**Product: compact digital metal-gear servo for robot joints**

**Who and why**
- The buyer makes robot arms and pan-tilt heads for one large equipment manufacturer. Its contract is renewed every year, and each field return counts against it.
- The servo must therefore fit brackets and linkages already in use, and worn gears must be changeable without soldering.

**Performance**
- 35 kg cm (3.43 N m) at stall on 8.4 V
- 1.15 N m running torque: 4.9 kg at 24 mm
- 270° controlled travel, 360°/s unloaded
- Play at the output: 0.6° at most
- About 13 W drawn at running torque

**Duty and environment**
- Short moves with pauses; occasional jams of about a second at full torque
- Outdoors, dust and brief immersion: IP67

**Must fit**
- Bracket: two arms 41 mm apart, slid on from the side; M4 screws on 49 × 10 mm
- Output axis 10 mm from the lead end of the case
- Output: 25-tooth servo spline, 5.9 mm across, with M3 thread in its end
- Supplied with an arm that has M3 link holes at 20 and 24 mm
- Supply 5 to 8.4 V DC; pulse command of 500 to 2,500 µs
- Three-core lead, at least 250 mm, with a 2.54 mm pitch socket for 0.64 mm pins

**Room and mass**
- 60 mm long over the mounting ears, 23 mm wide
- 31 mm below the bracket's mounting face, 24 mm above it with the arm fitted
- 95 g at most with the arm

**Volume and maker**
- 20,000 a year
- The maker is a small-drives firm with machining, gear cutting, pressing, assembly and test. Regular suppliers cover casting, moulding in plastic, rubber and metal, sheet work, heat treatment, coatings, electronics and standard parts.

---

**What the joint must carry**

1. **Two load cases.** Running torque is 1.15 N m. Stall is 3.43 N m, an occasional load. At the 24 mm link hole stall gives 3,430 / 24 = 143 N, which also bends the output shaft.

2. **Motor and ratio.** A 17 × 20 mm brushed iron-core motor gives 17 mN m at stall and 17,800 rpm on 8.4 V. At 297:1 and 0.68 efficiency that is 0.017 × 297 × 0.68 = 3.43 N m, and 17,800 / 297 = 60 rpm, or 360°/s.

**Getting 297:1 into a 20 mm wide case**

3. **Four spur stages, not three.** Three equal stages need 6.7:1 each. A 10-tooth pinion of module 0.5 would then drive a 67-tooth wheel 33.5 mm across, wider than the 23 mm allowed. Four stages of 10:47, 11:50, 12:49 and 10:34 keep the largest gear at 17.6 mm, in an 18 mm room.

4. **Coarse teeth only at the end.** The last mesh carries 3,430 / 8.5 = 404 N. On module 0.5 and a 4.2 mm face the nominal stress is 404 / (4.2 × 0.5) = 192 MPa; module 0.3 would raise it to 320 MPa. The other stages use module 0.3. Pinions are shifted +0.4 module and wheels −0.4, which thickens the pinions' roots and keeps standard centres.

5. **All shafts in the centre plane.** Gears 1 and 3 share the centre pin, 11 mm from the output. Gear 2 runs on a far pin 9.15 mm beyond, and the motor stands under it.

6. **A hood over the motor pinion.** The far pin is only 0.57 mm from the motor's axis. Moving it sideways doesn't help: gear 2 is 15.4 mm across in a 16.9 mm well, which allows 0.8 mm, while pin and pinion need 2.9 mm between axes. A 7.8 mm hood on the gear deck therefore bridges the pinion and holds the pin. Gear 2 is a hollow hat that turns round it with 0.3 mm clearance. The hood is cut back so that gear 1 drops straight onto its pin.

**Holding the output shaft**

7. **One bearing on each side of the last mesh.** Two 6 × 13 × 3.5 ball bearings stand 9.4 mm apart between centres. The upper is in the top cover; the lower lies between a boss on the deck and a skirt under the output gear. With both stacked in the cover, the link alone would load the upper by 143 × (3.5 + 8.15) / 3.5 = 476 N, above its 440 N static rating.

8. **Bearing loads at stall.** The mesh pushes with 403.5 / cos 20° = 429 N, 2.55 mm above the lower bearing. With the link in its worst direction:
   - lower: 429 × 6.85 / 9.4 + 143 × 8.15 / 9.4 = 437 N
   - upper: 429 × 2.55 / 9.4 + 143 × 17.55 / 9.4 = 383 N

   This is with the link in the 24 mm hole and level with the shaft's end: the lower bearing has nothing in hand at stall and three times at running torque. A rod on top of the arm, about 4 mm higher, adds 143 × 4 / 9.4 = 61 N to each and takes both over 440 N. In the 20 mm hole the link pulls with 3,430 / 20 = 172 N. The lower bearing then takes 429 × 6.85 / 9.4 + 172 × 8.15 / 9.4 = 462 N with the link level, and 462 + 172 × 4 / 9.4 = 535 N with the rod on top. The boss's foot bends at 535 × 3.25 / 31.6 mm³ = 55 MPa, low for 6061-T6.

9. **Pins.** Hardened 2.02 mm dowels are pressed into 2 mm deck seats, so the far one can't sink onto the motor pinion. Brass bushes in the cover steady their upper ends. I estimate 650 MPa bending in the centre pin at stall, to be tested.

**Case, heat and water**

10. **Three aluminium parts, black anodised.** At running torque the motor turns at about two-thirds speed: 1.15 × 4.2 rad/s = 4.8 W out of 1.6 A × 8.4 V = 13.4 W. Nearly 9 W becomes heat. A plastic case would trap it; steel, at almost three times the density, would break the mass limit. The middle case has a 17.2 mm motor pocket with conducting paste, and its own 2.3 mm bulkhead is the gear deck. A separate deck plate would add a fit between the pins' feet and their bushes in the top cover.

11. **Milling.** Die casting suits 20,000 a year, but joints, seats and threads would still be cut, and pores opened there could leak. The pin seats and bearing boss are cut in one set-up, so the gear centres don't depend on reclamping. The motor's pilot is cut from the other side, so the motor stands 0.03 mm further off.

12. **Joints that seal by size.** Each spigot squeezes a 0.8 mm silicone cord sideways into a 0.6 mm gland, a quarter, whatever the screw tension. O-rings seal the output shaft and the four M2 × 33 screw heads. The threads in the top cover are blind. A rubber grommet in a closed window grips each core separately.

**Sensing and control**

13. **Potentiometer on the output.** It has 330° of track for 270° of travel. Its split, flatted shaft is 1.8 mm across and springs into a 1.75 mm socket in the output gear, so the drive has no play and parts by hand.

14. **One board beside the motor.** The 1 mm board lies under the potentiometer and carries controller, regulator and H-bridge. Stall puts 4.4² × 1.9 Ω = 37 W into the winding, so a jam gets full current for 2 s, then a fifth. The drive also cuts out above 70 °C. A loaded arm could then drop on a hand, so the controller makes the bridge short the motor, and a 1.15 N m load sinks at 360 × 1.15 / (0.017 × 297) = 82°/s at most. No wire crosses a moving joint. 40 mm of lead lies folded in the bottom cover, enough to hang it aside. The brass pinion is changed with the motor, and soldered motor wires would need an iron for that. So each has a turned plug with a 1 mm pin under the board, rated 5 A against 4.4 A at stall and 1.35 mm clear of the folded lead. One plug has its pin on the board, the other on the wire, so the two can't be swapped and drive the servo the wrong way.

**Arm**

15. **Clamped, not only splined.** The milled aluminium arm is slit through its hub, and two M2 screws close it on the spline from opposite sides. This takes out the spline's play.

**Making the pieces**

- Covers and middle case: 6061-T6, milled, anodised.
- Motor pinion: brass, hobbed. Bushes: brass, turned and reamed.
- Wheel 1: 42CrMo4, toughened as bought, as its load is small.
- Pinions 1 to 3, wheels 2 and 3: 16MnCr5, turned, hobbed and case-hardened. Each pinion's end is turned down to stub teeth and pressed into the same form broached in its wheel.
- Output gear: 16MnCr5, metal injection moulded so that the spline can end against the larger seal track, where a hob would run out. Then tapped, broached, hobbed, hardened, ground and nickel-plated, but for its teeth and seats.
- Control board: two-layer FR4, reflow soldered. Insulating pad: die-cut PET. Grommet: moulded nitrile.
- Bought: motor, motor plugs, potentiometer, bearings, dowels, screws, seals, lead, socket, twist tie.

**Assembly**

1. Press bushes and upper bearing into the top cover, with the shaft O-ring above the bearing. Size the bushes with a plug.
2. Press the brass pinion on the motor's shaft and the steel ones into their wheels, then lap the steel pinions' bores to 2.03 mm. Press the lower bearing into the output gear. Solder the motor's wires to its tabs, and half a plug to the end of each.
3. Fit pad, grommet and seals to the bottom cover; thread the lead and solder it, the potentiometer's wires and the other plug halves to the board.
4. Press the pins into the deck. Put the motor in from below and screw it from above. From below, screw on the potentiometer, seat the board and push the motor's plugs together.
5. Drop in gear 1, gear 2, the output gear, then gear 3; grease.
6. Stretch the upper seal round its spigot, and close both covers with the four long screws. Crimp the socket on the lead, calibrate, tie the lead, and pack the arm with its two screws beside the servo.

For a gear change, take out the four screws and lift the top cover. The steel gears lift off; nothing is unsoldered. For the brass pinion, also take off the bottom cover, pull the motor's two plugs and undo its two screws. The new motor comes with its pinion, wires and plug halves, and gets fresh paste.

**Check against the brief**

- Stall 3.43 N m: motor and ratio just reach it if the 0.68 efficiency holds, to be tested, and only with the full 8.4 V at the motor. Lead, shunt and bridge take some of that, so the motor must give more than 17 mN m. The bearings meet it only with the link in the 24 mm hole and no higher than the shaft's end, at 437 of 440 N; in the 20 mm hole, or with a rod on top of the arm, it is missed. Both bearings must give way to ones rated at least 600 N static, a tenth above the worst 535 N, as the rod's height is a guess. At about 15 mm across, the lower one has to lie wholly below the output gear's teeth in a wider skirt; whether the taller case keeps within 31 mm below and 24 mm above the mounting face has to be worked out. Teeth of the last two stages are estimated near 700 MPa at the root: within static strength, above endurance. Jam life to be tested.
- Running 1.15 N m, 4.9 kg at 24 mm: torque met, at a third of stall, for intermittent duty only; the sealed case can't shed the heat for long. Whether it stays below the 70 °C cut-out isn't shown: we must ask the buyer how long moves and pauses last, and work out the temperature.
- Travel 270°: met. There is no hard stop, so the limit rests on the controller.
- 360°/s: missed. The calculation has nothing in hand for the drag of gears and shaft O-ring, so the motor must turn faster than 17,800 rpm unloaded; then to be tested.
- Play 0.6°: estimated 0.45°, to be tested. It needs 0.01 mm play on the pins, hence the hand lapping.
- About 13 W: met with the motor as drawn, 13.4 W. A faster one draws more current, so this sum and the motor plugs' 5 A rating have to be checked again for it.
- IP67: to be tested. Outdoors, ozone and sunlight crack plain nitrile, so the grommet must change to a weatherproof rubber such as HNBR.
- Bracket: met, 40.5 mm of case between arms 41 mm apart, 4.5 mm holes on 49 × 10 mm. Output axis: met, 10 mm from the lead end.
- Spline, arm and socket: met, 25 teeth 5.9 mm across with M3 thread, link holes at 20 and 24 mm, 2.54 mm pitch.
- Supply 5 to 8.4 V, command 500 to 2,500 µs: planned, not shown. Circuit and controller program have to be worked out for both ends of each range.
- Lead 250 mm: met, over 300 mm.
- Length and width: met, 54.5 of 60 mm and 20.2 of 23 mm.
- Below the mounting face: met as drawn, 28.2 of 31 mm with screw heads. Above: likewise, 20.7 of 24 mm with the arm.
- Mass 95 g: estimated 80 g plus 4 g for the arm, to be weighed; the larger bearings, stronger motor and taller case have to be allowed for first.
- Gear change without soldering: met. The steel gears lift off, and the brass pinion is changed with the motor, which unplugs.
- With power off only motor and gear friction hold the load; there is no brake. A loaded arm could drop on a hand. The board needs a switch that closes without power and shorts the motor, so that a 1.15 N m load sinks at 82°/s at most, as it does at a hot cut-out; board space for it has to be found.

To the buyer: the model below still has the 440 N bearings, the motor that is too weak and slow, the nitrile grommet and no switch that shorts the motor without power. We will not release the servo until all four are put right.

design.py (build123d, millimetres) builds the pieces and their assembly, and ends with product, the parts list, where each made piece names the folder of its shop programs. Its other words: bodies: what moves as one, the first standing still; joins: how the copies of a body hold; joints: a tree, each at 0 in the pose drawn; couples: gears, screws, belts and cables; cables: drawn only; order: each copy with the way it comes from, and how far; show: about six seconds of the product at work; beside: lies by the product; in_place: wound, tied or threaded where it sits; yearly: how many are made in a year; spec: the ratings, loads, sizes and flows of such a product; drives: what moves each axis; tools: tool points with their payload. Part 1 of 2:

FILE: design.py
"""Standard-size digital servo, 35 kg cm over 270 degrees, with its tied lead and its clamping horn."""
import math

from build123d import *


# Case: bottom cover, middle case and top cover share one outline and four screws.
CASE_L, CASE_W, CASE_R = 40.5, 20.2, 1.3
BOTTOM_H, MIDDLE_H, COVER_H = 11, 16.5, 12.5
SCREW_INSET = 2.55
SCREW_PITCH = (CASE_L - 2 * SCREW_INSET, CASE_W - 2 * SCREW_INSET)
SCREW_D, SCREW_L, SCREW_THREAD_L, SCREW_HEAD = 2, 33, 8, (4, 1.6)  # long M2 screws with ISO 7045 heads
SCREW_HOLE = 2.1
HEAD_NOTCH, HEAD_NOTCH_H = 4.6, 0.9
SCREW_RING = (2, 0.6)  # O-ring under each head, bore x cord
SCREW_GLAND_D, SCREW_GLAND_H = 3.4, 0.5

# Case joints: a spigot in a rebate, and round its foot a gland that squeezes the seal by a quarter, sideways. Only the outer land seats
LAND, GLAND_W, GLAND_H, SEAL_CORD = 0.4, 0.6, 1.1, 0.8
SPIGOT, SPIGOT_H = LAND + GLAND_W, 2
REBATE, REBATE_H = SPIGOT - 0.03, SPIGOT_H + 0.1
LEAD_IN, SMALL_LEAD_IN = 0.3, 0.15

# Room inside the middle case and the bottom cover
WALL, FLOOR = 1.45, 1
ROOM_CUT, ROOM_R = 4.7, 3.2
FOOT_CUT, FOOT_H = 6.3, 2.2  # the bottom cover's screw posts have wider feet, which roof the head notches and O-ring glands
BAY_X = -4  # where the electronics bay meets the motor pocket
BOARD_LEDGE, BOARD_SEAT_H, BOARD_SEAT_R = 0.9, 3.2, 1.3  # the board's long edges lie between the middle case and the bottom cover

# Top cover; the ears have the standard servo's 49 x 10 hole pattern.
EAR_SPAN, EAR_T, EAR_R = 54.5, 3.1, 1.8
MOUNT_PITCH, MOUNT_D, MOUNT_SLOT = (49, 10), 4.5, 2.6
CROWN_CUT, CROWN_H = 6, 2.2
BOSS_D, BOSS_H = 14, 1.6
BRIGHT_CHAMFER, BOSS_BLEND, EAR_BLEND = 0.6, 0.5, 0.3
EDGE_BREAK, EAR_BREAK_X, LEDGE_BREAK_L = 0.15, 22.2, 3  # the broken edges of ears and ledges run out short of the walls
SHAFT_HOLE = 6.3
GEAR_ROOM_W, GEAR_ROOM_H = 18, 8.6
RIB_W, RIB_X, COVER_ROOF = 5.8, 2.5, 1.2  # the ceiling is hollowed round a rib that carries both bushes
COVER_THREAD_H, COVER_DRILL_H, COVER_TAP_DRILL = 7.2, 8.4, 1.6  # from the seam
SHAFT_RING = (6, 0.8)  # O-ring above the upper bearing, bore x cord
SHAFT_GLAND_D, SHAFT_GLAND_H = 7.2, 1.3

# Gear train: module, pinion teeth and wheel teeth of each stage, from the motor on
STAGE_1, STAGE_2, STAGE_3, STAGE_4 = (0.3, 10, 47), (0.3, 11, 50), (0.3, 12, 49), (0.5, 10, 34)
PRESSURE_ANGLE, SHIFT, ROOT_R = 20, 0.4, 0.38  # pinions are shifted out, wheels in; shift and root radius in modules
BACKLASH = 0.01  # off each gear's teeth
MOTOR_SETBACK = 0.03  # more play in the first mesh, for the motor's pilot is cut from the other side of the deck


def centres(stage):
    return stage[0] * (stage[1] + stage[2]) / 2


def ratio(stage):
    return stage[2] / stage[1]


def pinion_of(stage):
    return stage[0], stage[1], SHIFT


def wheel_of(stage):
    return stage[0], stage[2], -SHIFT


def tip_d(gear):
    module, teeth, shift = gear
    return module * (teeth + 2 + 2 * shift)


def root_d(gear):
    return tip_d(gear) - 4.5 * gear[0]


def mesh_turn(stage):
    """Turns a wheel so that a gap faces +x."""
    return 180 / stage[2]


OUTPUT_X = CASE_L / 2 - 10
CENTRE_X = OUTPUT_X - centres(STAGE_4)
FAR_X = CENTRE_X - centres(STAGE_3)
MOTOR_X = CENTRE_X - centres(STAGE_1) - MOTOR_SETBACK

# Pins and bushes: gears 1 and 3 run on the centre pin, gear 2 on the far pin. Both are hardened oversize 2 mm dowels, ground to h5,
# pressed into the deck to one height and steadied by bushes in the top cover
PIN_SEAT, CENTRE_PIN_L, FAR_PIN_L = 2, 16, 12
PRESS, PIN_PRESS, LIGHT_PRESS = 0.03, 0.02, 0.01  # interference on the diameter: stub teeth; pins; bearings and the motor's shaft
CLOSE_FIT, SLIP_FIT, END_PLAY, CLEARANCE = 0.01, 0.02, 0.05, 0.1
PIN_D = PIN_SEAT + PIN_PRESS
PIN_BORE = PIN_D + CLOSE_FIT
BUSH_SEAT, BUSH_PRESS, BUSH_L, BUSH_FLANGE_D, BUSH_FLANGE_T = 3.5, 0.02, 2.5, 4.2, 0.3
BUSH_PILOT, BUSH_PILOT_H, PIN_HEADROOM = 3.3, 3.1, 0.1  # drilled in the top cover before reaming

# Compound gears: each pinion's end is turned down to stub teeth, and pressed into the same form in its wheel
WHEEL_1_T, WHEEL_2_T, WHEEL_3_T = 1, 1.2, 2.1
PINION_1_L, PINION_2_L, PINION_3_L = 2.95, 4.95, 7.3
WHEEL_3_RELIEF = 0.2  # below its pinion's thrust face, so that its teeth pass under the far bush
STUB_1, STUB_2, STUB_3 = (3.6, 3.05), (3.9, 3.35), (5.6, 4.6)  # across the stub teeth, and the hole that the broach starts from
HAT_D, HAT_H, HAT_BORE, HAT_ROOF = 10.6, 6.15, 8.4, 2.25
DISH_D, DISH_H = 11, 0.4
TOOTH_CHAMFER = 0.1
MOTOR_PINION_L = 2.6
TOOTH_OVERRUN = 0.05  # a tooth form reaches this far past its turned blank

# Output gear; the spline is the 25T servo standard, with its M3 thread.
SPLINE_TEETH, SPLINE_D, SPLINE_ROOT_D, SPLINE_L = 25, 5.9, 5.3, 4.8
SPLINE_LAND = 0.1  # flat on each tip and in each root
SPLINE_PROUD = 4.4
SHAFT_THREAD, SHAFT_THREAD_L, SHAFT_TAP_DRILL, SHAFT_DRILL_L, SHAFT_COUNTERSINK = 3, 6, 2.5, 7, 3.8
OUTPUT_T, COLLAR_D, COLLAR_R = 4.2, 6.6, 0.3
SKIRT_D, SKIRT_H = 15, 2.2  # holds the lower bearing below the last mesh
SEAL_TRACK_D = 5.96  # before plating, so that the bearing passes over it
DRIVE_SOCKET, DRIVE_SOCKET_H = (2.6, 1.75), 7.8  # springs the potentiometer's split end together by 0.05

# Both ball bearings are open 686: bore, outside, width, and the diameter between the rings
# At stall, with the link pulling on the horn's outer hole in the worst direction, the lower takes 437 N and the upper 383 N.
BEARING = (6, 13, 3.5, 8.2)
BEARING_SEAT, JOURNAL = BEARING[1] - LIGHT_PRESS, BEARING[0] - CLOSE_FIT
RING_RELIEF_D, RING_RELIEF_H = 11, 0.2  # clears the inner ring

# Gear deck, the middle case's own bulkhead
DECK_T, DECK_SUNK, DECK_WELL_W = 2.3, 2.3, 16.9
THRUST_D, THRUST_H = 3.2, 0.2  # pads under gears 1 and 2
HOOD_D, HOOD_H = 7.8, 5.35  # carries the far pin over the motor's pinion
PINION_ROOM_D, PINION_ROOM_H = 4, 4.2
GEAR_1_WAY = tip_d(wheel_of(STAGE_1)) + 0.3  # the hood is cut back, so that gear 1 drops straight onto its pin
SHOULDER_D, SHOULDER_H, SENSOR_BORE = 7, 1.5, 3.5  # the lower bearing's boss
OUTPUT_WAY_D, OUTPUT_WAY_W, OUTPUT_WAY_H = 18, 7, 1.15  # the spigot is lower under the output gear's teeth

# Motor
MOTOR_D, MOTOR_L, MOTOR_POCKET = 17, 20, 17.2
MOTOR_BOSS_D, MOTOR_BOSS_H = 5, 1
MOTOR_SHAFT_D, MOTOR_SHAFT_L = 1.5, 4
KNURL_D, KNURL_L, KNURL_RIBS, KNURL_RIB_D = 1.62, 2, 12, 0.2  # straight knurl under the pinion, which bites in a bore that is drilled wide
MOTOR_SCREW_PITCH, SMALL_SCREW_HOLE = 11.4, 1.8
SMALL_SCREW, SMALL_TAP_DRILL = (1.6, 4, (3.2, 1.3)), 1.25  # thread, length, head; for motor and potentiometer
MOTOR_END_T, ARMATURE_D, ARMATURE_L = 2, 12, 11
MOTOR_TAB, MOTOR_TAB_Y = (1.6, 0.4, 1.4), 5

# Potentiometer
SENSOR_W, SENSOR_H, SENSOR_BUSH_H = 10, 4.5, 1.5
SENSOR_SCREW_PITCH, SENSOR_EAR_W, SENSOR_EAR_T = 13.6, 3.2, 1.8
SENSOR_SHAFT_D, SENSOR_SHAFT_L, SENSOR_FLATS, SENSOR_FLATS_L, SENSOR_SLIT = 2.5, 11.2, 1.8, 7, 0.4
SENSOR_TAB, SENSOR_TAB_PITCH, SENSOR_TAB_X = (0.3, 1, 2), 2.5, 4
SENSOR_WIRE_D, SENSOR_LOOP_AT, SENSOR_LOOP_R = 0.7, (6, -2.4), 4  # the wires lie in a loop under it, 25 to 32 long

# Control board, with its wire pads in the case's x and y
BOARD_T, BOARD_GAP, BOARD_X = 1, 0.2, -0.25
LEAD_PADS = [(13.4, y) for y in (-2, 0, 2)]  # ground, supply, pulse
SENSOR_PADS = [(x, -6.5) for x in (10.6, 12.2, 13.8)]  # ground, wiper, 3.3 V
MOTOR_PADS = [(1.45, y) for y in (MOTOR_TAB_Y, -MOTOR_TAB_Y)]  # on the underside

# Motor plugs, one on each wire; the first has its pin on the board, the second on the wire, so that they can't be swapped
PLUG_D, PLUG_COLLAR_H, PLUG_SLEEVE_H = 2, 1.4, 4.6
PLUG_PIN_D, PLUG_PIN_L = 1, 4
PLUG_TAIL_D, PLUG_TAIL_BORE, PLUG_TAIL_L = 1.2, 0.7, 1.3  # soldered into the board or on the wire
WIRE_BEND = 4
PAD_SIZE, PAD_R, PAD_T = (33, 14), 5, 0.25  # insulating film

# Lead and grommet
CORE_D = 1.3
GROMMET_L, GROMMET_W, GROMMET_H, GROMMET_R = 5, 6.6, 3.6, 0.6
WINDOW_W, WINDOW_H = 5.8, 2.4  # closed all round, below the case's seal
CORE_PITCH, CORE_HOLE = 1.7, 1.15  # the ribbon is parted, and each core is gripped in a hole of its own
GROMMET_SQUEEZE, GROMMET_FLANGE, GROMMET_LIP = 0.1, 1, 0.4
LEAD_LOOP_X = 5.6  # 40 mm of the lead lie folded in the bottom cover
SOCKET_L, SOCKET_W, SOCKET_T, SOCKET_PITCH = 14.3, 7.9, 2.6, 2.54  # three-way servo socket for 0.64 mm pins
SOCKET_RIB, SOCKET_WINDOW_X, SOCKET_LATCH_L = (4.8, 0.8, 0.3), 5, 3.6
SOCKET_CAVITY, CONTACT_X, CONTACT_L, CONTACT_W, CONTACT_BORE = 1.8, 1.2, 11, 1.6, 0.7
SOCKET_AT, SOCKET_ROLL = (36.4, 13.9), 127
TIE_ROOM, TIE_W, TIE_T, TIE_SPLAY = (8.4, 4.4), 2.2, 0.6, 5
TIE_AT, TIE_TURN = (75.2, 24.6), 30

# Horn: 25T clamping arm with M3 link holes
HORN_T, HUB_D, ARM_W, ARM_T, ARM_BLEND = 5.8, 15, 7.2, 4, 12
LINK_HOLES, LINK_THREAD = (20, 24), 3
LINK_PAD_W, LINK_PAD_H = 6.4, 1.4
HUB_BEVEL = 1.6  # along both sides of the hub's underside
HORN_CHAMFER = 0.5
COUNTERBORE_D, COUNTERBORE_H, HORN_HOLE = 9, 1.2, 3.2
HORN_SPLINE_H, HORN_SPLINE_PLAY = 3.6, 0.05
SLIT, RELIEF_X, RELIEF_D = 0.8, 8.7, 3.2
CLAMP_X, CLAMP_Z, CLAMP_SEAT = 4.8, 2, 3
CLAMP_NOTCH_W, CLAMP_NOTCH_H = 4.6, 4.1
CLAMP_NOTCH_R = 1.1  # the cutter's corner
CLAMP_D, CLAMP_L, CLAMP_HEAD, CLAMP_HOLE = 2, 8, (3.8, 2), 2.2  # ISO 4762 M2
CLAMP_KNURL, CLAMP_KNURL_H = 24, 0.08
HORN_AT, HORN_TURN = (-11.8, -32.8), 9

# Heights above the floor; the case stands on its screw heads.
BASE_Z = SCREW_HEAD[1] - HEAD_NOTCH_H
LOWER_SEAM_Z = BASE_Z + BOTTOM_H
UPPER_SEAM_Z = LOWER_SEAM_Z + MIDDLE_H
WELL_H = MIDDLE_H - DECK_SUNK  # the deck's faces, in the middle case
BAY_H = WELL_H - DECK_T
WELL_Z, DECK_Z = LOWER_SEAM_Z + WELL_H, LOWER_SEAM_Z + BAY_H
CEILING_Z = UPPER_SEAM_Z + GEAR_ROOM_H
PIN_TOP_Z = CEILING_Z + BUSH_PILOT_H - PIN_HEADROOM
GEAR_1_Z = WELL_Z + THRUST_H + END_PLAY
PINION_2_Z = GEAR_1_Z + HOOD_H
WHEEL_2_Z = PINION_2_Z + HAT_ROOF - HAT_H
WHEEL_3_Z = CEILING_Z - BUSH_FLANGE_T - END_PLAY - WHEEL_3_RELIEF - WHEEL_3_T
OUTPUT_Z = WELL_Z + SHOULDER_H
SHAFT_TOP_Z = UPPER_SEAM_Z + COVER_H + BOSS_H + SPLINE_PROUD
BOARD_Z = LOWER_SEAM_Z + BOARD_SEAT_H - BOARD_T
LEAD_Z = LOWER_SEAM_Z - GROMMET_H / 2
OUTPUT_L, COLLAR_H = SHAFT_TOP_Z - OUTPUT_Z, CEILING_Z - OUTPUT_Z - CLEARANCE
JOURNAL_TOP_H = COLLAR_H + CLEARANCE + BEARING[2]

PIN_SPOTS = [(CENTRE_X, 0), (FAR_X, 0)]
MOTOR_SPOTS = [(MOTOR_X, side * MOTOR_SCREW_PITCH / 2) for side in (-1, 1)]
SENSOR_SPOTS = [(OUTPUT_X + side * SENSOR_SCREW_PITCH / 2, 0) for side in (-1, 1)]
PLUG_SPOTS = [(*pad, BOARD_Z - height) for pad, height in zip(MOTOR_PADS, (PLUG_COLLAR_H, PLUG_SLEEVE_H))]  # where pin and sleeve meet

UP = (Align.CENTER, Align.CENTER, Align.MIN)
DOWN = (Align.CENTER, Align.CENTER, Align.MAX)


def polar(radius, degrees):
    return radius * math.cos(math.radians(degrees)), radius * math.sin(math.radians(degrees))


def joint_outline(inset, z=0):
    """The case's outline drawn in by inset, its corners centred on the screws."""
    with BuildSketch(Plane.XY.offset(z)) as outline:
        RectangleRounded(CASE_L - 2 * inset, CASE_W - 2 * inset, SCREW_INSET - inset)
    return outline.sketch


def room_outline(inset=0, start=None, end_r=ROOM_R, ledge=0, corner=ROOM_CUT):
    """The eight-sided room between the screw posts, narrowed by a ledge on each long side; with start, only its part from that x to the lead end."""
    x, y = CASE_L / 2 - WALL - inset, CASE_W / 2 - WALL - inset - ledge
    cut = corner - inset * (2 - math.sqrt(2)) - ledge
    lead_end = [(x - cut, -y), (x, cut - y), (x, y - cut), (x - cut, y)]
    motor_end = [(-a, -b) for a, b in lead_end] if start is None else [(start, y), (start, -y)]
    with BuildSketch() as outline:
        Polygon(*lead_end, *motor_end, align=None)
        fillet(outline.vertices().filter_by(lambda v: v.X > OUTPUT_X), ROOM_R)
        fillet(outline.vertices().filter_by(lambda v: v.X < 0), end_r)
    return outline.sketch


def flank(gear, top_d=None, bottom_d=None):
    """Radius and half angle of a tooth's side, from the top of its root radius (or from bottom_d) to its tip."""
    module, teeth, shift = gear
    alpha, pitch_r = math.radians(PRESSURE_ANGLE), module * teeth / 2
    base_r, top_r = pitch_r * math.cos(alpha), (top_d or tip_d(gear)) / 2
    foot_r = bottom_d / 2 if bottom_d else root_d(gear) / 2 + ROOT_R * module
    thick = module * (math.pi / 2 + 2 * shift * math.tan(alpha)) - BACKLASH

    def half_angle(radius):
        roll = math.acos(min(base_r / radius, 1))
        return math.degrees(thick / (2 * pitch_r) + math.tan(alpha) - alpha - math.tan(roll) + roll)

    return [(r, half_angle(r)) for r in (foot_r + (top_r - foot_r) * k / 4 for k in range(5))]


def teeth_outline(gear, top_d=None, bottom_d=None, turn=0):
    """Involute teeth all round, the first centred on +x; their roots are rounded unless they are cut off at bottom_d."""
    side, step = flank(gear, top_d, bottom_d), 360 / gear[1]
    foot, top, blend = side[0], side[-1], 0 if bottom_d else ROOT_R * gear[0]
    root = foot[0] - blend, foot[1] + math.degrees(blend / foot[0])
    with BuildLine() as tooth:
        for hand in (-1, 1):
            Spline(*(polar(r, hand * half) for r, half in side))
            if blend:
                RadiusArc(*(polar(r, hand * half) for r, half in (foot, root)), hand * blend)
        ThreePointArc(*(polar(top[0], hand * top[1]) for hand in (-1, 0, 1)))
        ThreePointArc(*(polar(root[0], angle) for angle in (root[1], step / 2, step - root[1])))
    with BuildSketch() as outline:
        make_face([edge.rotate(Axis.Z, turn + k * step) for k in range(gear[1]) for edge in tooth.edges()])
    return outline.sketch


def spline_points(play=0):
    """Corners of the 25T serration."""
    tip_r, root_r, step = (SPLINE_D + play) / 2, (SPLINE_ROOT_D + play) / 2, 360 / SPLINE_TEETH
    land = math.degrees(SPLINE_LAND / 2 / tip_r)
    tooth = [(root_r, land - step / 2), (tip_r, -land), (tip_r, land), (root_r, step / 2 - land)]
    return [polar(r, k * step + a) for k in range(SPLINE_TEETH) for r, a in tooth]


def case_outline():
    with BuildSketch() as outline:
        RectangleRounded(CASE_L, CASE_W, CASE_R)
    return outline.sketch


def crown_outline():
    with BuildSketch(Plane.XY.offset(COVER_H)) as crown:
        Rectangle(CASE_L, CASE_W)
        chamfer(crown.vertices(), CROWN_CUT)
    return crown.sketch


def gear_room():
    with BuildSketch() as room:
        SlotCenterToCenter(2 * OUTPUT_X, GEAR_ROOM_W)
    return room.sketch


def ear_outline():
    """Both ears, their holes slotted outward."""
    with BuildSketch() as ears:
        RectangleRounded(EAR_SPAN, CASE_W, EAR_R)
        with GridLocations(*MOUNT_PITCH, 2, 2):
            Circle(MOUNT_D / 2, mode=Mode.SUBTRACT)
        with GridLocations(EAR_SPAN, MOUNT_PITCH[1], 2, 2):
            Rectangle(EAR_SPAN - MOUNT_PITCH[0], MOUNT_SLOT, mode=Mode.SUBTRACT)
    return ears.sketch


def ceiling_hollow():
    """A lane on each side of the bushes' rib, and round its end."""
    inner, outer = RIB_W / 2, GEAR_ROOM_W / 2
    lane = outer - inner
    with BuildSketch(Plane.XY.offset(GEAR_ROOM_H)) as hollow:
        with Locations((-OUTPUT_X, 0)):
            Circle(outer)
            Circle(inner, mode=Mode.SUBTRACT)
            Rectangle(outer, 2 * outer, align=(Align.MIN, Align.CENTER), mode=Mode.SUBTRACT)
        with Locations(*((-OUTPUT_X, side * (inner + lane / 2)) for side in (-1, 1))):
            Rectangle(OUTPUT_X + RIB_X - lane / 2, lane, align=(Align.MIN, Align.CENTER))
        with Locations(*((RIB_X - lane / 2, side * (inner + lane / 2)) for side in (-1, 1))):
            Circle(lane / 2)
    return hollow.sketch


def make_top_cover():
    ledge_h = COVER_H - CROWN_H
    with BuildPart() as cover:
        Box(EAR_SPAN, 2 * CASE_W, EAR_T, align=UP)
        extrude(case_outline(), ledge_h)
        fillet(cover.faces().filter_by_position(Axis.Z, EAR_T, EAR_T)[0].inner_wires()[0].edges(), EAR_BLEND)
        extrude(ear_outline(), ledge_h, mode=Mode.INTERSECT)
        chamfer(cover.edges().group_by(Axis.Z)[-1], EDGE_BREAK)
        with BuildSketch(Plane.XY.offset(ledge_h)):  # only the ledges' corners are broken
            Rectangle(CASE_L, CASE_W - 2 * LEDGE_BREAK_L)
            Rectangle(CASE_L - 2 * LEDGE_BREAK_L, CASE_W)
        extrude(amount=-EDGE_BREAK)
        with BuildPart(mode=Mode.PRIVATE) as plate:
            extrude(ear_outline(), EAR_T)
            chamfer(plate.edges().group_by(Axis.Z)[-1], EDGE_BREAK)
        with BuildPart(mode=Mode.SUBTRACT):  # the ears' broken edges
            with GridLocations(2 * EAR_BREAK_X + CASE_W, 0, 2, 1):
                Box(CASE_W, 2 * CASE_W, EAR_T, align=UP)
            add(plate.part, mode=Mode.SUBTRACT)
        extrude(crown_outline(), -CROWN_H)
        chamfer(cover.edges().group_by(Axis.Z)[-1], BRIGHT_CHAMFER)
        with Locations((OUTPUT_X, 0, COVER_H)):
            Cylinder(BOSS_D / 2, BOSS_H, align=UP)
        chamfer(cover.edges().group_by(Axis.Z)[-1], BRIGHT_CHAMFER)
        fillet(cover.edges().filter_by(GeomType.CIRCLE).filter_by_position(Axis.Z, COVER_H, COVER_H), BOSS_BLEND)
        extrude(joint_outline(LAND), GLAND_H, mode=Mode.SUBTRACT)
        chamfer(cover.faces().sort_by(Axis.Z)[0].inner_wires()[0].edges(), SMALL_LEAD_IN)
        extrude(joint_outline(REBATE), REBATE_H, mode=Mode.SUBTRACT)  # for the middle case's spigot
        extrude(gear_room(), GEAR_ROOM_H, mode=Mode.SUBTRACT)
        extrude(ceiling_hollow(), COVER_H - COVER_ROOF - GEAR_ROOM_H, mode=Mode.SUBTRACT)
        with Locations(Plane(origin=(OUTPUT_X, 0, GEAR_ROOM_H), z_dir=(0, 0, -1))):  # bearing seat and O-ring gland
            CounterSinkHole(BEARING_SEAT / 2, BEARING_SEAT / 2 + LEAD_IN, BEARING[2], 90)
            Hole(RING_RELIEF_D / 2, BEARING[2] + RING_RELIEF_H)
            Hole(SHAFT_GLAND_D / 2, BEARING[2] + SHAFT_GLAND_H)
            Hole(SHAFT_HOLE / 2)
        with Locations(*(Plane(origin=(*spot, GEAR_ROOM_H), z_dir=(0, 0, -1)) for spot in PIN_SPOTS)):  # bush seats
            CounterSinkHole(BUSH_SEAT / 2, BUSH_SEAT / 2 + SMALL_LEAD_IN, BUSH_L, 90)
            Hole(BUSH_PILOT / 2, BUSH_PILOT_H)
        with GridLocations(*SCREW_PITCH, 2, 2):  # M2 threads
            Cylinder(SCREW_D / 2, COVER_THREAD_H, align=UP, mode=Mode.SUBTRACT)
            Cylinder(COVER_TAP_DRILL / 2, COVER_DRILL_H, align=UP, mode=Mode.SUBTRACT)
    return cover.part


def bay_outline():
    """The motor's pocket and the electronics bay."""
    with BuildSketch() as bay:
        with Locations((MOTOR_X, 0)):
            Circle(MOTOR_POCKET / 2)
        add(room_outline(start=BAY_X, ledge=BOARD_LEDGE))
    return bay.sketch


def board_seat():
    return room_outline(start=BOARD_X - BOARD_GAP, end_r=BOARD_SEAT_R)


def deck_well():
    with BuildSketch(Plane.XY.offset(WELL_H)) as well:
        SlotCenterToCenter(2 * OUTPUT_X, DECK_WELL_W)
    return well.sketch


def hood_outline():
    with BuildSketch(Plane.XY.offset(WELL_H)) as hood:
        with Locations((FAR_X, 0)):
            Circle(HOOD_D / 2)
        with Locations((CENTRE_X, 0)):
            Circle(GEAR_1_WAY / 2, mode=Mode.SUBTRACT)
    return hood.sketch


def make_middle_case():
    with BuildPart() as case:
        extrude(case_outline(), MIDDLE_H)
        extrude(joint_outline(SPIGOT, MIDDLE_H), SPIGOT_H)  # locates the top cover
        chamfer(case.edges().group_by(Axis.Z)[-1], SMALL_LEAD_IN)
        with BuildSketch(Plane(origin=(OUTPUT_X, 0, MIDDLE_H + OUTPUT_WAY_H))):
            Circle(OUTPUT_WAY_D / 2)
            Rectangle(OUTPUT_WAY_W, CASE_W)
            Rectangle(CASE_W, OUTPUT_WAY_W)
        extrude(amount=SPIGOT_H, mode=Mode.SUBTRACT)
        extrude(deck_well(), DECK_SUNK + SPIGOT_H, mode=Mode.SUBTRACT)  # the gear deck, and all that stands on it
        with Locations((OUTPUT_X, 0, WELL_H)):
            Cylinder(SHOULDER_D / 2, SHOULDER_H, align=UP)
            Cylinder(JOURNAL / 2, SHOULDER_H + BEARING[2], align=UP)
        chamfer(case.edges().group_by(Axis.Z)[-1], LEAD_IN)
        extrude(hood_outline(), HOOD_H)
        for x, base, depth in ((CENTRE_X, WELL_H, DECK_T), (FAR_X, WELL_H + HOOD_H, HOOD_H)):
            with Locations((x, 0, base + THRUST_H)):
                Cylinder(THRUST_D / 2, THRUST_H, align=DOWN)
                CounterSinkHole(PIN_SEAT / 2, PIN_SEAT / 2 + SMALL_LEAD_IN, depth + THRUST_H, 90)
        with Locations((OUTPUT_X, 0)):
            Hole(SENSOR_BORE / 2)
        with Locations(*((*spot, WELL_H) for spot in MOTOR_SPOTS)):
            Hole(SMALL_SCREW_HOLE / 2, DECK_T)
        with Locations(*((*spot, WELL_H) for spot in SENSOR_SPOTS)):  # M1.6 threads
            Hole(SMALL_SCREW[0] / 2, DECK_T)
        extrude(bay_outline(), BAY_H, mode=Mode.SUBTRACT)
        with Locations(Plane(origin=(MOTOR_X, 0, BAY_H), z_dir=(0, 0, -1))):  # pilot for the motor's boss; the pinion's room opens toward gear 1
            CounterSinkHole(MOTOR_BOSS_D / 2, MOTOR_BOSS_D / 2 + LEAD_IN, MOTOR_BOSS_H + CLEARANCE, 90)
            Hole(PINION_ROOM_D / 2, PINION_ROOM_H)
        extrude(joint_outline(LAND), GLAND_H, mode=Mode.SUBTRACT)
        chamfer(case.faces().sort_by(Axis.Z)[0].inner_wires()[0].edges(), SMALL_LEAD_IN)
        extrude(joint_outline(REBATE), REBATE_H, mode=Mode.SUBTRACT)  # for the bottom cover's spigot
        extrude(board_seat(), BOARD_SEAT_H, mode=Mode.SUBTRACT)
        with GridLocations(*SCREW_PITCH, 2, 2):
            Hole(SCREW_HOLE / 2)
    return case.part


def floor_outline():
    return room_outline(ledge=BOARD_LEDGE, corner=FOOT_CUT)


def make_bottom_cover():
    with BuildPart() as cover:
        extrude(case_outline(), BOTTOM_H)
        extrude(joint_outline(SPIGOT, BOTTOM_H), SPIGOT_H)
        chamfer(cover.edges().group_by(Axis.Z)[-1], SMALL_LEAD_IN)
        with BuildSketch(Plane.XY.offset(FOOT_H)):  # room for the wires and the motor's rear
            add(room_outline(ledge=BOARD_LEDGE))
            with Locations((MOTOR_X, 0)):
                Circle(MOTOR_POCKET / 2)
        extrude(amount=BOTTOM_H + SPIGOT_H, mode=Mode.SUBTRACT)
        with BuildSketch(Plane.XY.offset(FLOOR)):  # floor between the posts' feet
            add(floor_outline())
        extrude(amount=FOOT_H - FLOOR, mode=Mode.SUBTRACT)
        with BuildSketch(Plane.YZ.offset(CASE_L / 2)):  # window for the grommet
            with Locations((0, LEAD_Z - BASE_Z)):
                SlotOverall(WINDOW_W, WINDOW_H)
        extrude(amount=-2 * WALL, mode=Mode.SUBTRACT)
        with BuildSketch():  # notches for the screw heads
            with GridLocations(CASE_L, CASE_W, 2, 2):
                RectangleRounded(2 * HEAD_NOTCH, 2 * HEAD_NOTCH, HEAD_NOTCH - SCREW_INSET)
        extrude(amount=HEAD_NOTCH_H, mode=Mode.SUBTRACT)
        with GridLocations(*SCREW_PITCH, 2, 2):
            Cylinder(SCREW_GLAND_D / 2, HEAD_NOTCH_H + SCREW_GLAND_H, align=UP, mode=Mode.SUBTRACT)
            Hole(SCREW_HOLE / 2)
    return cover.part


def make_pin_bush():
    with BuildPart() as bush:
        Cylinder(BUSH_FLANGE_D / 2, BUSH_FLANGE_T, align=UP)
        Cylinder((BUSH_SEAT + BUSH_PRESS) / 2, BUSH_L, align=DOWN)
        chamfer(bush.edges().group_by(Axis.Z)[0], SMALL_LEAD_IN)
        with Locations((0, 0, BUSH_FLANGE_T)):
            CounterSinkHole(PIN_BORE / 2, PIN_BORE / 2 + SMALL_LEAD_IN, None, 90)
    return bush.part


def make_motor_pinion():
    with BuildPart() as pinion:
        Cylinder(tip_d(pinion_of(STAGE_1)) / 2, MOTOR_PINION_L, align=UP)
        chamfer(pinion.edges().group_by(Axis.Z)[-1], TOOTH_CHAMFER)
        extrude(teeth_outline(pinion_of(STAGE_1), tip_d(pinion_of(STAGE_1)) + TOOTH_OVERRUN), MOTOR_PINION_L, mode=Mode.INTERSECT)
        Hole(MOTOR_SHAFT_D / 2)
    return pinion.part


def stub_pinion(stage, length, stub_d, stub_l):
    """A steel pinion, bored for its pin, whose teeth go on below z = 0 as stubs for its wheel."""
    gear = pinion_of(stage)
    with BuildPart() as pinion:
        Cylinder(tip_d(gear) / 2, length - stub_l, align=UP)
        Cylinder(stub_d / 2, stub_l, align=DOWN)
        ends = pinion.edges().filter_by(GeomType.CIRCLE).group_by(Axis.Z)
        chamfer(ends[0] + ends[-1], TOOTH_CHAMFER)
        extrude(teeth_outline(gear, tip_d(gear) + TOOTH_OVERRUN), length, both=True, mode=Mode.INTERSECT)
        with Locations((0, 0, length - stub_l), Plane(origin=(0, 0, -stub_l), z_dir=(0, 0, -1))):
            CounterSinkHole(PIN_BORE / 2, PIN_BORE / 2 + SMALL_LEAD_IN, length, 90)
    return pinion.part


def make_pinion_1():
    with BuildPart() as pinion:
        add(stub_pinion(STAGE_2, PINION_1_L, STUB_1[0], WHEEL_1_T))
    return pinion.part


def make_pinion_2():
    with BuildPart() as pinion:
        add(stub_pinion(STAGE_3, PINION_2_L, STUB_2[0], HAT_ROOF))
    return pinion.part


def make_pinion_3():
    with BuildPart() as pinion:
        add(stub_pinion(STAGE_4, PINION_3_L, STUB_3[0], WHEEL_3_T + WHEEL_3_RELIEF))
    return pinion.part


def stub_hole(stage, next_stage, stub_d, pilot):
    """The broached hole of a stage's wheel, which grips the next stage's pinion."""
    return teeth_outline(pinion_of(next_stage), stub_d - PRESS, pilot, turn=-mesh_turn(stage))


def make_wheel_1():
    with BuildPart() as wheel:
        extrude(teeth_outline(wheel_of(STAGE_1)), WHEEL_1_T)
        extrude(stub_hole(STAGE_1, STAGE_2, *STUB_1), WHEEL_1_T, mode=Mode.SUBTRACT)
    return wheel.part


def make_wheel_2():  # hat-shaped, to cover the deck's hood
    with BuildPart() as wheel:
        extrude(teeth_outline(wheel_of(STAGE_2)), WHEEL_2_T)
        Cylinder(HAT_D / 2, HAT_H, align=UP)
        chamfer(wheel.edges().group_by(Axis.Z)[-1], LEAD_IN)
        Cylinder(HAT_BORE / 2, HAT_H - HAT_ROOF, align=UP, mode=Mode.SUBTRACT)
        extrude(stub_hole(STAGE_2, STAGE_3, *STUB_2), HAT_H, mode=Mode.SUBTRACT)
    return wheel.part


def make_wheel_3():
    with BuildPart() as wheel:
        extrude(teeth_outline(wheel_of(STAGE_3)), WHEEL_3_T)
        with Locations((0, 0, WHEEL_3_T)):
            Cone(DISH_D / 2 - DISH_H, DISH_D / 2, DISH_H, align=DOWN, mode=Mode.SUBTRACT)
        extrude(stub_hole(STAGE_3, STAGE_4, *STUB_3), WHEEL_3_T, mode=Mode.SUBTRACT)
    return wheel.part


def make_output_gear():
    relief_h = BEARING[2] + RING_RELIEF_H
    with BuildPart() as gear:
        with BuildSketch(Plane.XY.offset(OUTPUT_L)):
            Polygon(*spline_points(), align=None)
        extrude(amount=-SPLINE_L)
        with Locations((0, 0, OUTPUT_L)):  # chamfer on the spline's end
            Cone(SPLINE_ROOT_D / 2 - SPLINE_LAND + SPLINE_L, SPLINE_ROOT_D / 2 - SPLINE_LAND, SPLINE_L, align=DOWN, mode=Mode.INTERSECT)
        Cylinder(SEAL_TRACK_D / 2, OUTPUT_L - SPLINE_L, align=UP)  # runs in the O-ring
        Cylinder(JOURNAL / 2, JOURNAL_TOP_H, align=UP)
        Cylinder(COLLAR_D / 2, COLLAR_H, align=UP)
        Cylinder(SKIRT_D / 2, SKIRT_H, align=UP)
        extrude(Pos(0, 0, SKIRT_H) * teeth_outline(wheel_of(STAGE_4)), OUTPUT_T)
        fillet(gear.faces().filter_by_position(Axis.Z, SKIRT_H + OUTPUT_T, SKIRT_H + OUTPUT_T)[0].inner_wires()[0].edges(), COLLAR_R)
        with Locations((0, 0, OUTPUT_L)):
            CounterSinkHole(SHAFT_THREAD / 2, SHAFT_COUNTERSINK / 2, SHAFT_THREAD_L, 90)
            Hole(SHAFT_TAP_DRILL / 2, SHAFT_DRILL_L)
        Cylinder(BEARING_SEAT / 2, BEARING[2], align=UP, mode=Mode.SUBTRACT)  # lower bearing seat
        chamfer(gear.faces().sort_by(Axis.Z)[0].inner_wires()[0].edges(), LEAD_IN)
        Cylinder(RING_RELIEF_D / 2, relief_h, align=UP, mode=Mode.SUBTRACT)
        Box(*DRIVE_SOCKET, DRIVE_SOCKET_H, align=UP, mode=Mode.SUBTRACT)
        chamfer(gear.faces().filter_by(Plane.XY).filter_by_position(Axis.Z, relief_h, relief_h)[0].inner_wires()[0].edges(), LEAD_IN)
    return gear.part


def horn_outline():
    with BuildSketch() as outline:
        Circle(HUB_D / 2)
        with Locations((LINK_HOLES[1] / 2, 0)):
            SlotCenterToCenter(LINK_HOLES[1], ARM_W)
        fillet(outline.vertices().filter_by(lambda v: 0 < v.X < HUB_D / 2), ARM_BLEND)
    return outline.sketch


def link_pad():
    with BuildSketch(Plane(origin=(sum(LINK_HOLES) / 2, 0, HORN_T - ARM_T))) as pad:
        SlotCenterToCenter(LINK_HOLES[1] - LINK_HOLES[0], LINK_PAD_W)
    return pad.sketch


def make_horn():
    with BuildPart() as horn:
        extrude(horn_outline(), HORN_T)
        chamfer(horn.edges().group_by(Axis.Z)[-1], HORN_CHAMFER)
        with BuildSketch():  # the arm is thinner than the hub
            with Locations((LINK_HOLES[0], 0)):
                Rectangle(2 * LINK_HOLES[0], 2 * HUB_D)
            Circle(HUB_D / 2, mode=Mode.SUBTRACT)
        extrude(amount=HORN_T - ARM_T, mode=Mode.SUBTRACT)
        extrude(link_pad(), -LINK_PAD_H)
        with BuildSketch(Plane.YZ):
            with GridLocations(HUB_D, 0, 2, 1):
                RegularPolygon(HUB_BEVEL, 4)
        extrude(amount=HUB_D / 2, both=True, mode=Mode.SUBTRACT)
        with Locations((0, 0, HORN_T)):
            CounterBoreHole(HORN_HOLE / 2, COUNTERBORE_D / 2, COUNTERBORE_H)
        chamfer(horn.faces().sort_by(Axis.Z)[-1].inner_wires()[0].edges(), LEAD_IN)
        with Locations(*((x, 0, HORN_T) for x in LINK_HOLES)):
            CounterSinkHole(LINK_THREAD / 2, LINK_THREAD / 2 + LEAD_IN, None, 90)
        with Locations((RELIEF_X, 0, HORN_T)):
            CounterSinkHole(RELIEF_D / 2, RELIEF_D / 2 + EDGE_BREAK, None, 90)
            Box(RELIEF_X + HUB_D, SLIT, HORN_T, align=(Align.MAX, Align.CENTER, Align.MAX), mode=Mode.SUBTRACT)
        with BuildSketch():  # 25T socket
            Polygon(*spline_points(HORN_SPLINE_PLAY), align=None)
        extrude(amount=HORN_SPLINE_H, mode=Mode.SUBTRACT)
        for seat in clamp_seats():  # one clamp screw on each side of the spline, from opposite sides
            with BuildSketch(seat):
                with Locations((0, -CLAMP_Z)):
                    RectangleRounded(CLAMP_NOTCH_W, 2 * CLAMP_NOTCH_H, CLAMP_NOTCH_R)
            extrude(amount=HUB_D / 2, mode=Mode.SUBTRACT)
            with Locations(seat):
                Cylinder(CLAMP_HOLE / 2, CLAMP_SEAT, align=DOWN, mode=Mode.SUBTRACT)
                Cylinder(CLAMP_D / 2, HUB_D, align=DOWN, mode=Mode.SUBTRACT)
    return horn.part


def clamp_seats():
    return [Plane(origin=(side * CLAMP_X, -side * CLAMP_SEAT, CLAMP_Z), x_dir=(side, 0, 0), z_dir=(0, -side, 0)) for side in (1, -1)]


def lead_way():
    """The holes that grip the three cores, along x."""
    with BuildSketch(Plane.YZ) as way:
        with GridLocations(CORE_PITCH, 0, 3, 1):
            Circle(CORE_HOLE / 2)
    return way.sketch


def make_grommet():
    with BuildPart() as grommet:
        with BuildSketch(Plane.YZ):
            RectangleRounded(GROMMET_W, GROMMET_H, GROMMET_R)
        extrude(amount=GROMMET_L)
        with BuildSketch(Plane.YZ):  # neck, squeezed in the window
            SlotOverall(WINDOW_W + 2 * GROMMET_SQUEEZE, WINDOW_H + 2 * GROMMET_SQUEEZE)
        extrude(amount=-WALL)
        with BuildSketch(Plane.YZ.offset(-WALL)):  # barb, which springs out behind the wall and takes a pull on the lead
            SlotOverall(WINDOW_W + 2 * GROMMET_LIP, WINDOW_H + 2 * GROMMET_LIP)
        extrude(amount=-GROMMET_FLANGE)
        chamfer(grommet.faces().sort_by(Axis.X)[0].edges(), GROMMET_LIP + GROMMET_SQUEEZE)
        extrude(lead_way(), GROMMET_L, both=True, mode=Mode.SUBTRACT)
    return grommet.part


def board_outline():
    return room_outline(BOARD_GAP, BOARD_X, end_r=1)


def make_control_board():
    with BuildPart() as board:
        extrude(board_outline(), BOARD_T)
        with Locations(*MOTOR_PADS):  # for the motor plugs' tails
            Hole((PLUG_TAIL_D + CLEARANCE) / 2)
    return board.part


def make_insulating_pad():
    with BuildPart() as pad:
        with BuildSketch():
            RectangleRounded(*PAD_SIZE, PAD_R)
        extrude(amount=PAD_T)
    return pad.part


# Bought parts

def make_motor_can():
    with BuildPart() as can:
        Cylinder(MOTOR_D / 2, MOTOR_L, align=DOWN)
        fillet(can.edges().group_by(Axis.Z)[-1], 0.6)
        Cylinder((MOTOR_BOSS_D - SLIP_FIT) / 2, MOTOR_BOSS_H, align=UP)
        with Locations((0, 0, -MOTOR_L)):
            Cylinder(MOTOR_BOSS_D / 2, MOTOR_BOSS_H, align=DOWN)
            with GridLocations(0, 2 * MOTOR_TAB_Y, 1, 2):
                Box(*MOTOR_TAB, align=DOWN)
        with Locations((0, 0, -MOTOR_L / 2)):  # between the magnets
            Cylinder(ARMATURE_D / 2 + 0.3, MOTOR_L - 2 * MOTOR_END_T, mode=Mode.SUBTRACT)
        Hole(MOTOR_SHAFT_D / 2 + 0.02, MOTOR_L)
        with GridLocations(0, MOTOR_SCREW_PITCH, 1, 2):
            Hole(SMALL_SCREW[0] / 2, MOTOR_END_T)
    return can.part


def make_motor_rotor():
    with BuildPart() as rotor:
        with BuildSketch(Plane.XY.offset(-MOTOR_END_T - 1)):  # three-pole iron armature
            Circle(ARMATURE_D / 2)
            with PolarLocations(ARMATURE_D / 2, 3):
                Rectangle(ARMATURE_D / 2, 1.2, mode=Mode.SUBTRACT)
        extrude(amount=-ARMATURE_L)
        with Locations((0, 0, -MOTOR_L / 2)):  # commutator and thrust collars
            Cylinder(MOTOR_SHAFT_D, MOTOR_L - 2 * (MOTOR_END_T + END_PLAY))
        with Locations((0, 0, MOTOR_SHAFT_L)):
            Cylinder((MOTOR_SHAFT_D + LIGHT_PRESS) / 2, MOTOR_SHAFT_L + MOTOR_L - END_PLAY, align=DOWN)
        chamfer(rotor.edges().group_by(Axis.Z)[-1], SMALL_LEAD_IN)
        with BuildSketch(Plane.XY.offset(MOTOR_SHAFT_L - MOTOR_PINION_L)):
            with PolarLocations((KNURL_D - KNURL_RIB_D) / 2, KNURL_RIBS):
                RegularPolygon(KNURL_RIB_D / 2, 4)
        extrude(amount=KNURL_L)
    return rotor.part


def make_potentiometer_body():
    with BuildPart() as body:
        Box(SENSOR_W, SENSOR_W, SENSOR_H, align=DOWN)
        with BuildSketch():  # two ears, screwed to the deck
            SlotCenterToCenter(SENSOR_SCREW_PITCH, SENSOR_EAR_W)
            with GridLocations(SENSOR_SCREW_PITCH, 0, 2, 1):
                Circle(SMALL_SCREW_HOLE / 2, mode=Mode.SUBTRACT)
        extrude(amount=-SENSOR_EAR_T)
        Cylinder((SENSOR_BORE - SLIP_FIT) / 2, SENSOR_BUSH_H, align=UP)
        chamfer(body.edges().group_by(Axis.Z)[-1], LEAD_IN)
        with Locations((SENSOR_TAB_X, 0, -SENSOR_H)):
            with GridLocations(0, SENSOR_TAB_PITCH, 1, 3):
                Box(*SENSOR_TAB, align=DOWN)
        Hole(SENSOR_SHAFT_D / 2 + 0.02, SENSOR_H / 2)
    return body.part


def make_potentiometer_shaft():
    with BuildPart() as shaft:
        with Locations((0, 0, -SENSOR_H / 2)):
            Cylinder(SENSOR_SHAFT_D / 2, SENSOR_SHAFT_L + SENSOR_H / 2, align=UP)
        chamfer(shaft.edges().group_by(Axis.Z)[-1], LEAD_IN)
        with Locations((0, 0, SENSOR_SHAFT_L)):  # two flatted prongs, which press on the output gear's socket with 9 N
            Box(SENSOR_SHAFT_D, SENSOR_SLIT, SENSOR_FLATS_L, align=DOWN, mode=Mode.SUBTRACT)
            with GridLocations(0, SENSOR_FLATS + SENSOR_SHAFT_D, 1, 2):
                Box(SENSOR_SHAFT_D, SENSOR_SHAFT_D, SENSOR_FLATS_L, align=DOWN, mode=Mode.SUBTRACT)
    return shaft.part


def ring(bore, outside, width):
    with BuildPart() as part:
        Cylinder(outside / 2, width, align=UP)
        Hole(bore / 2)
    return part.part


def make_inner_ring():
    return ring(BEARING[0], BEARING[3] - CLOSE_FIT, BEARING[2])


def make_outer_ring():
    return ring(BEARING[3], BEARING[1], BEARING[2])


def gear_pin(length):
    with BuildPart() as pin:
        Cylinder(PIN_D / 2, length, align=UP)
        chamfer(pin.edges().filter_by(GeomType.CIRCLE), SMALL_LEAD_IN)
    return pin.part


def o_ring(bore, cord):
    with BuildPart() as seal:
        Torus((bore + cord) / 2, cord / 2)
    return seal.part


def make_case_seal():  # an O-ring, stretched round the spigot
    path = joint_outline(SPIGOT - GLAND_W / 2).wire()
    with BuildPart() as seal:
        with BuildSketch(Plane(origin=path @ 0, z_dir=path % 0)):
            Circle(SEAL_CORD / 2)
        sweep(path=path)
    return seal.part


def pan_screw(thread, length, head):
    head_d, head_h = head
    with BuildPart() as screw:
        Cylinder(head_d / 2, head_h, align=UP)
        fillet(screw.edges().group_by(Axis.Z)[-1], head_h / 2)
        Cylinder(thread / 2, length, align=DOWN)
        chamfer(screw.edges().group_by(Axis.Z)[0], thread / 8)
        with BuildSketch(Plane.XY.offset(head_h)):  # cross recess
            Rectangle(head_d / 2, head_d / 8)
            Rectangle(head_d / 8, head_d / 2)
        extrude(amount=-0.6 * head_h, mode=Mode.SUBTRACT)
    return screw.part


def make_clamp_screw():
    with BuildPart() as screw:
        Cylinder(CLAMP_HEAD[0] / 2, CLAMP_HEAD[1], align=UP)
        Cylinder(CLAMP_D / 2, CLAMP_L, align=DOWN)
        ends = screw.edges().filter_by(GeomType.CIRCLE).group_by(Axis.Z)
        chamfer(ends[0] + ends[-1], 0.2)
        with BuildSketch():  # straight knurl
            with PolarLocations(CLAMP_HEAD[0] / 2, CLAMP_KNURL):
                RegularPolygon(CLAMP_KNURL_H, 4)
        extrude(amount=CLAMP_HEAD[1], mode=Mode.SUBTRACT)
        with BuildSketch(Plane.XY.offset(CLAMP_HEAD[1])):  # 1.5 mm key
            RegularPolygon(0.75, 6, major_radius=False)
        extrude(amount=-1.1, mode=Mode.SUBTRACT)
    return screw.part


def half_plug(height):
    """The body of a motor plug's pin or sleeve, its solder tail upward."""
    with BuildPart() as half:
        Cylinder(PLUG_D / 2, height, align=UP)
        with Locations((0, 0, height)):
            Cylinder(PLUG_TAIL_D / 2, PLUG_TAIL_L, align=UP)
            Cylinder(PLUG_TAIL_BORE / 2, PLUG_TAIL_L, align=UP, mode=Mode.SUBTRACT)
    return half.part


def make_plug_pin():
    with BuildPart() as pin:
        add(half_plug(PLUG_COLLAR_H))
        Cylinder(PLUG_PIN_D / 2, PLUG_PIN_L, align=DOWN)
        chamfer(pin.edges().group_by(Axis.Z)[0], SMALL_LEAD_IN)
    return pin.part


def make_plug_sleeve():
    with BuildPart() as sleeve:
        add(half_plug(PLUG_SLEEVE_H))
        Cylinder((PLUG_PIN_D - LIGHT_PRESS) / 2, PLUG_PIN_L + CLEARANCE, align=UP, mode=Mode.SUBTRACT)
    return sleeve.part


def make_socket():
    with BuildPart() as socket:
        Box(SOCKET_L, SOCKET_W, SOCKET_T, align=(Align.MIN, Align.CENTER, Align.CENTER))
        with Locations((SOCKET_L, SOCKET_W / 2 + SOCKET_RIB[2], 0)):  # grip on the ground side
            Box(SOCKET_RIB[0], SOCKET_RIB[1] + SOCKET_RIB[2], SOCKET_T + 2 * SOCKET_RIB[2], align=(Align.MAX, Align.MAX, Align.CENTER))
        with BuildSketch(Plane.YZ):  # mouths for the pins
            with GridLocations(SOCKET_PITCH, 0, 3, 1):
                Rectangle(1, 1)
        extrude(amount=CONTACT_X, mode=Mode.SUBTRACT)
        with BuildSketch(Plane.YZ.offset(SOCKET_L)):  # cavities for the contacts
            with GridLocations(SOCKET_PITCH, 0, 3, 1):
                Rectangle(SOCKET_CAVITY, SOCKET_CAVITY)
        extrude(amount=CONTACT_X - SOCKET_L, mode=Mode.SUBTRACT)
        with BuildSketch(Plane(origin=(SOCKET_WINDOW_X, 0, SOCKET_T / 2))):  # window, and slits between the latches
            Rectangle(1.6, SOCKET_W - 1)
            with GridLocations(0, SOCKET_PITCH - 0.4, 1, 4):
                Rectangle(SOCKET_LATCH_L + 0.8, 0.55, align=(Align.MIN, Align.CENTER))
        extrude(amount=-0.6, mode=Mode.SUBTRACT)
    return socket.part


def make_socket_contact():
    with BuildPart() as contact:
        with BuildSketch(Plane.YZ):
            Rectangle(CONTACT_W, CONTACT_W)
            Rectangle(CONTACT_BORE, CONTACT_BORE, mode=Mode.SUBTRACT)
        extrude(amount=CONTACT_L)
    return contact.part


def make_twist_tie():
    with BuildPart() as tie:
        for side in (-1, 1):  # two turns, which meet at the far side
            with BuildSketch(Plane.YZ.rotated((0, 0, side * TIE_SPLAY)).offset(side * (TIE_W / 2 + 0.2))):
                RectangleRounded(TIE_ROOM[0] + 2 * TIE_T, TIE_ROOM[1] + 2 * TIE_T, 1.5 + TIE_T)
                RectangleRounded(*TIE_ROOM, 1.5, mode=Mode.SUBTRACT)
            extrude(amount=TIE_W / 2, both=True)
    return tie.part


# Places
SCREW_SPOTS = [(x * SCREW_PITCH[0] / 2, y * SCREW_PITCH[1] / 2) for x in (-1, 1) for y in (-1, 1)]
FLIP = (180, 0, 0)
ABOVE, BELOW, AHEAD, BACK = [0, 0, 1], [0, 0, -1], [1, 0, 0], [-1, 0, 0]
HORN_PLACE = Location((*HORN_AT, 0), (0, 0, HORN_TURN))
OUTPUT_TURN = (0, 0, 180 + mesh_turn(STAGE_4))
BUNDLE_Z = TIE_T + TIE_ROOM[1] / 2
SOCKET_Z = SOCKET_W / 2 * abs(polar(1, SOCKET_ROLL)[1]) + SOCKET_T / 2 * abs(polar(1, SOCKET_ROLL)[0])
SOCKET_PLACE = Location((*SOCKET_AT, SOCKET_Z), (SOCKET_ROLL, 0, 0))

# The ribbon's middle core from the grommet to the socket, wound twice and tied: x, y, z, and its roll (0 flat, 90 on edge)
LEAD_RUN = [(29.3, -1.2, 8.6, 10), (33.4, -2.3, 6.6, 20), (37.4, -0.6, 5.4, 35), (42, 3.2, 4.6, 55), (51.3, 7.2, 3.2, 80), (61.6, 13.6, BUNDLE_Z, 90), (76.6, 22, BUNDLE_Z, 90),
            (89, 26.3, BUNDLE_Z, 90), (99.4, 32.4, BUNDLE_Z, 90), (108, 41.4, BUNDLE_Z, 90), (110, 50.3, BUNDLE_Z, 90), (105.6, 55.6, BUNDLE_Z, 90),
            (98, 53.7, BUNDLE_Z, 90), (89.9, 45.8, BUNDLE_Z, 90), (82.6, 35.6, BUNDLE_Z, 90), (73.7, 27.2, BUNDLE_Z, 90), (63, 23.5, BUNDLE_Z, 90),
            (47.4, 25.6, 2.4, 90), (39.5, 24.6, 2, 90), (34.6, 19.4, 2, 90), (33.8, 13.3, 2, 90), (37.7, 9.5, 2, 90), (44.2, 9, 2, 90), (52.1, 10.9, 2, 90),
            (61.2, 15.2, 2.4, 90), (75.7, 23.7, BUNDLE_Z, 90), (88.4, 27.8, BUNDLE_Z, 90), (98, 33.4, BUNDLE_Z, 90), (104.3, 39.6, BUNDLE_Z, 90),
            (106.3, 47.2, BUNDLE_Z, 90), (102.8, 51.6, BUNDLE_Z, 90), (96.6, 49.2, BUNDLE_Z, 90), (89.4, 41.6, BUNDLE_Z, 90), (82.9, 32.6, BUNDLE_Z, 90),
            (74.7, 25.5, BUNDLE_Z, 90), (61.5, 17.6, 3.4, 80)]


def cable(diameter, colour, stations):
    """A wire on the case through stations of place and direction."""
    return {"d": diameter, "finish": colour + " plastic", "through": [["case", list(place), list(Vector(way).normalized())] for place, way in stations]}


def lead_core(k, colour):
    """Core k of the lead (-1 ground, 0 supply, 1 pulse), from its pad, round its fold and through the grommet to the socket."""
    inner, outer = ((CASE_L / 2 + x, k * CORE_PITCH, LEAD_Z) for x in (-WALL - GROMMET_FLANGE, GROMMET_L))
    middle = [Vector(outer[0], 0, LEAD_Z), *(Vector(p[:3]) for p in LEAD_RUN), (SOCKET_PLACE * Pos(SOCKET_L, 0, 0)).position]
    run = []
    for before, here, after, (*_, roll) in zip(middle, middle[1:], middle[2:], LEAD_RUN):
        along = (after - before).normalized()
        level = Vector(0, 0, 1).cross(along).normalized()
        across, down = polar(k * CORE_D, roll)
        run.append(here + level * across - along.cross(level) * down)
    crimp = (SOCKET_PLACE * Pos(CONTACT_X + CONTACT_L, -k * SOCKET_PITCH, 0)).position
    points = [Vector(outer), *run, crimp]
    outside = [(b, (b - a).normalized() + (c - b).normalized()) for a, b, c in zip(points, points[1:], points[2:])]
    (x, y), low = LEAD_PADS[k + 1], BASE_Z + FLOOR + PAD_T + CORE_D / 2 + CLEARANCE
    fold = [((x, y, BOARD_Z), BELOW), ((x - WIRE_BEND, y, BOARD_Z - WIRE_BEND), BACK), ((LEAD_LOOP_X, y, low + 2 * WIRE_BEND), BACK),
            ((LEAD_LOOP_X - WIRE_BEND, y, low + WIRE_BEND), BELOW), ((LEAD_LOOP_X, y, low), AHEAD), ((inner[0] - 2 * WIRE_BEND, y, low), AHEAD),
            ((inner[0] - WIRE_BEND, inner[1], (low + LEAD_Z) / 2), (0.1, 0, 1))]
    return cable(CORE_D, colour, [*fold, (inner, AHEAD), (outer, AHEAD), *outside, (crimp, BACK)])


def sensor_wire(k, colour):
    (x, y), radius = SENSOR_LOOP_AT, SENSOR_LOOP_R + k * (SENSOR_WIRE_D + CLEARANCE)
    tab = (OUTPUT_X + SENSOR_TAB_X - SENSOR_TAB[0] / 2, k * SENSOR_TAB_PITCH, DECK_Z - SENSOR_H - SENSOR_TAB[2] + 0.4)
    pad, z = (*SENSOR_PADS[k + 1], BOARD_Z + BOARD_T), tab[2]
    loop = [((x, y + radius, z), BACK), ((x - radius, y, z), (0, -1, 0)), ((x, y - radius, z), AHEAD), ((pad[0] - z + pad[2], y - radius, z), AHEAD)]
    return cable(SENSOR_WIRE_D, colour, [(tab, BACK), *loop, (pad, BELOW)])


def motor_wire(pad, colour):
    x, y = pad
    z = DECK_Z - MOTOR_L - MOTOR_TAB[2] + 0.4
    plug_end = (x, y, BOARD_Z - PLUG_COLLAR_H - PLUG_SLEEVE_H - PLUG_TAIL_L)
    bend = [(plug_end, BELOW), ((x - WIRE_BEND, y, z), BACK)]  # round the motor's rear edge
    return cable(1, colour, [*bend, ((MOTOR_X + MOTOR_TAB[0] / 2, y, z), BACK)])


if __name__ == "__main__":
    bush, case_seal, clamp_screw = make_pin_bush(), make_case_seal(), make_clamp_screw()
    case_screw, small_screw, screw_ring = pan_screw(SCREW_D, SCREW_L, SCREW_HEAD), pan_screw(*SMALL_SCREW), o_ring(*SCREW_RING)
    contact, plug_pin, plug_sleeve = make_socket_contact(), make_plug_pin(), make_plug_sleeve()
    assembly = Compound(children=[
        Location((0, 0, LOWER_SEAM_Z)) * make_middle_case(),  # Middle case-1
        Location((0, 0, UPPER_SEAM_Z)) * make_top_cover(),  # Top cover-1
        Location((0, 0, BASE_Z)) * make_bottom_cover(),  # Bottom cover-1
        *[Location((*spot, CEILING_Z), FLIP) * bush for spot in PIN_SPOTS],  # Pin bush
        Location((CENTRE_X, 0, PIN_TOP_Z - CENTRE_PIN_L)) * gear_pin(CENTRE_PIN_L),  # Centre pin-1
        Location((FAR_X, 0, PIN_TOP_Z - FAR_PIN_L)) * gear_pin(FAR_PIN_L),  # Far pin-1
        Location((MOTOR_X, 0, DECK_Z)) * make_motor_can(),  # Motor can-1
        Location((MOTOR_X, 0, DECK_Z)) * make_motor_rotor(),  # Motor rotor-1
        Location((MOTOR_X, 0, DECK_Z + MOTOR_SHAFT_L - MOTOR_PINION_L)) * make_motor_pinion(),  # Motor pinion-1
        *[Location((*spot, WELL_Z)) * small_screw for spot in MOTOR_SPOTS],  # Motor screw
        Location((CENTRE_X, 0, GEAR_1_Z), (0, 0, 180 + mesh_turn(STAGE_1))) * make_wheel_1(),  # Wheel 1-1
        Location((CENTRE_X, 0, GEAR_1_Z + WHEEL_1_T), (0, 0, 180)) * make_pinion_1(),  # Pinion 1-1
        Location((FAR_X, 0, WHEEL_2_Z), (0, 0, mesh_turn(STAGE_2))) * make_wheel_2(),  # Wheel 2-1
        Location((FAR_X, 0, PINION_2_Z + HAT_ROOF)) * make_pinion_2(),  # Pinion 2-1
        Location((CENTRE_X, 0, WHEEL_3_Z), (0, 0, 180 + mesh_turn(STAGE_3))) * make_wheel_3(),  # Wheel 3-1
        Location((CENTRE_X, 0, WHEEL_3_Z), FLIP) * make_pinion_3(),  # Pinion 3-1
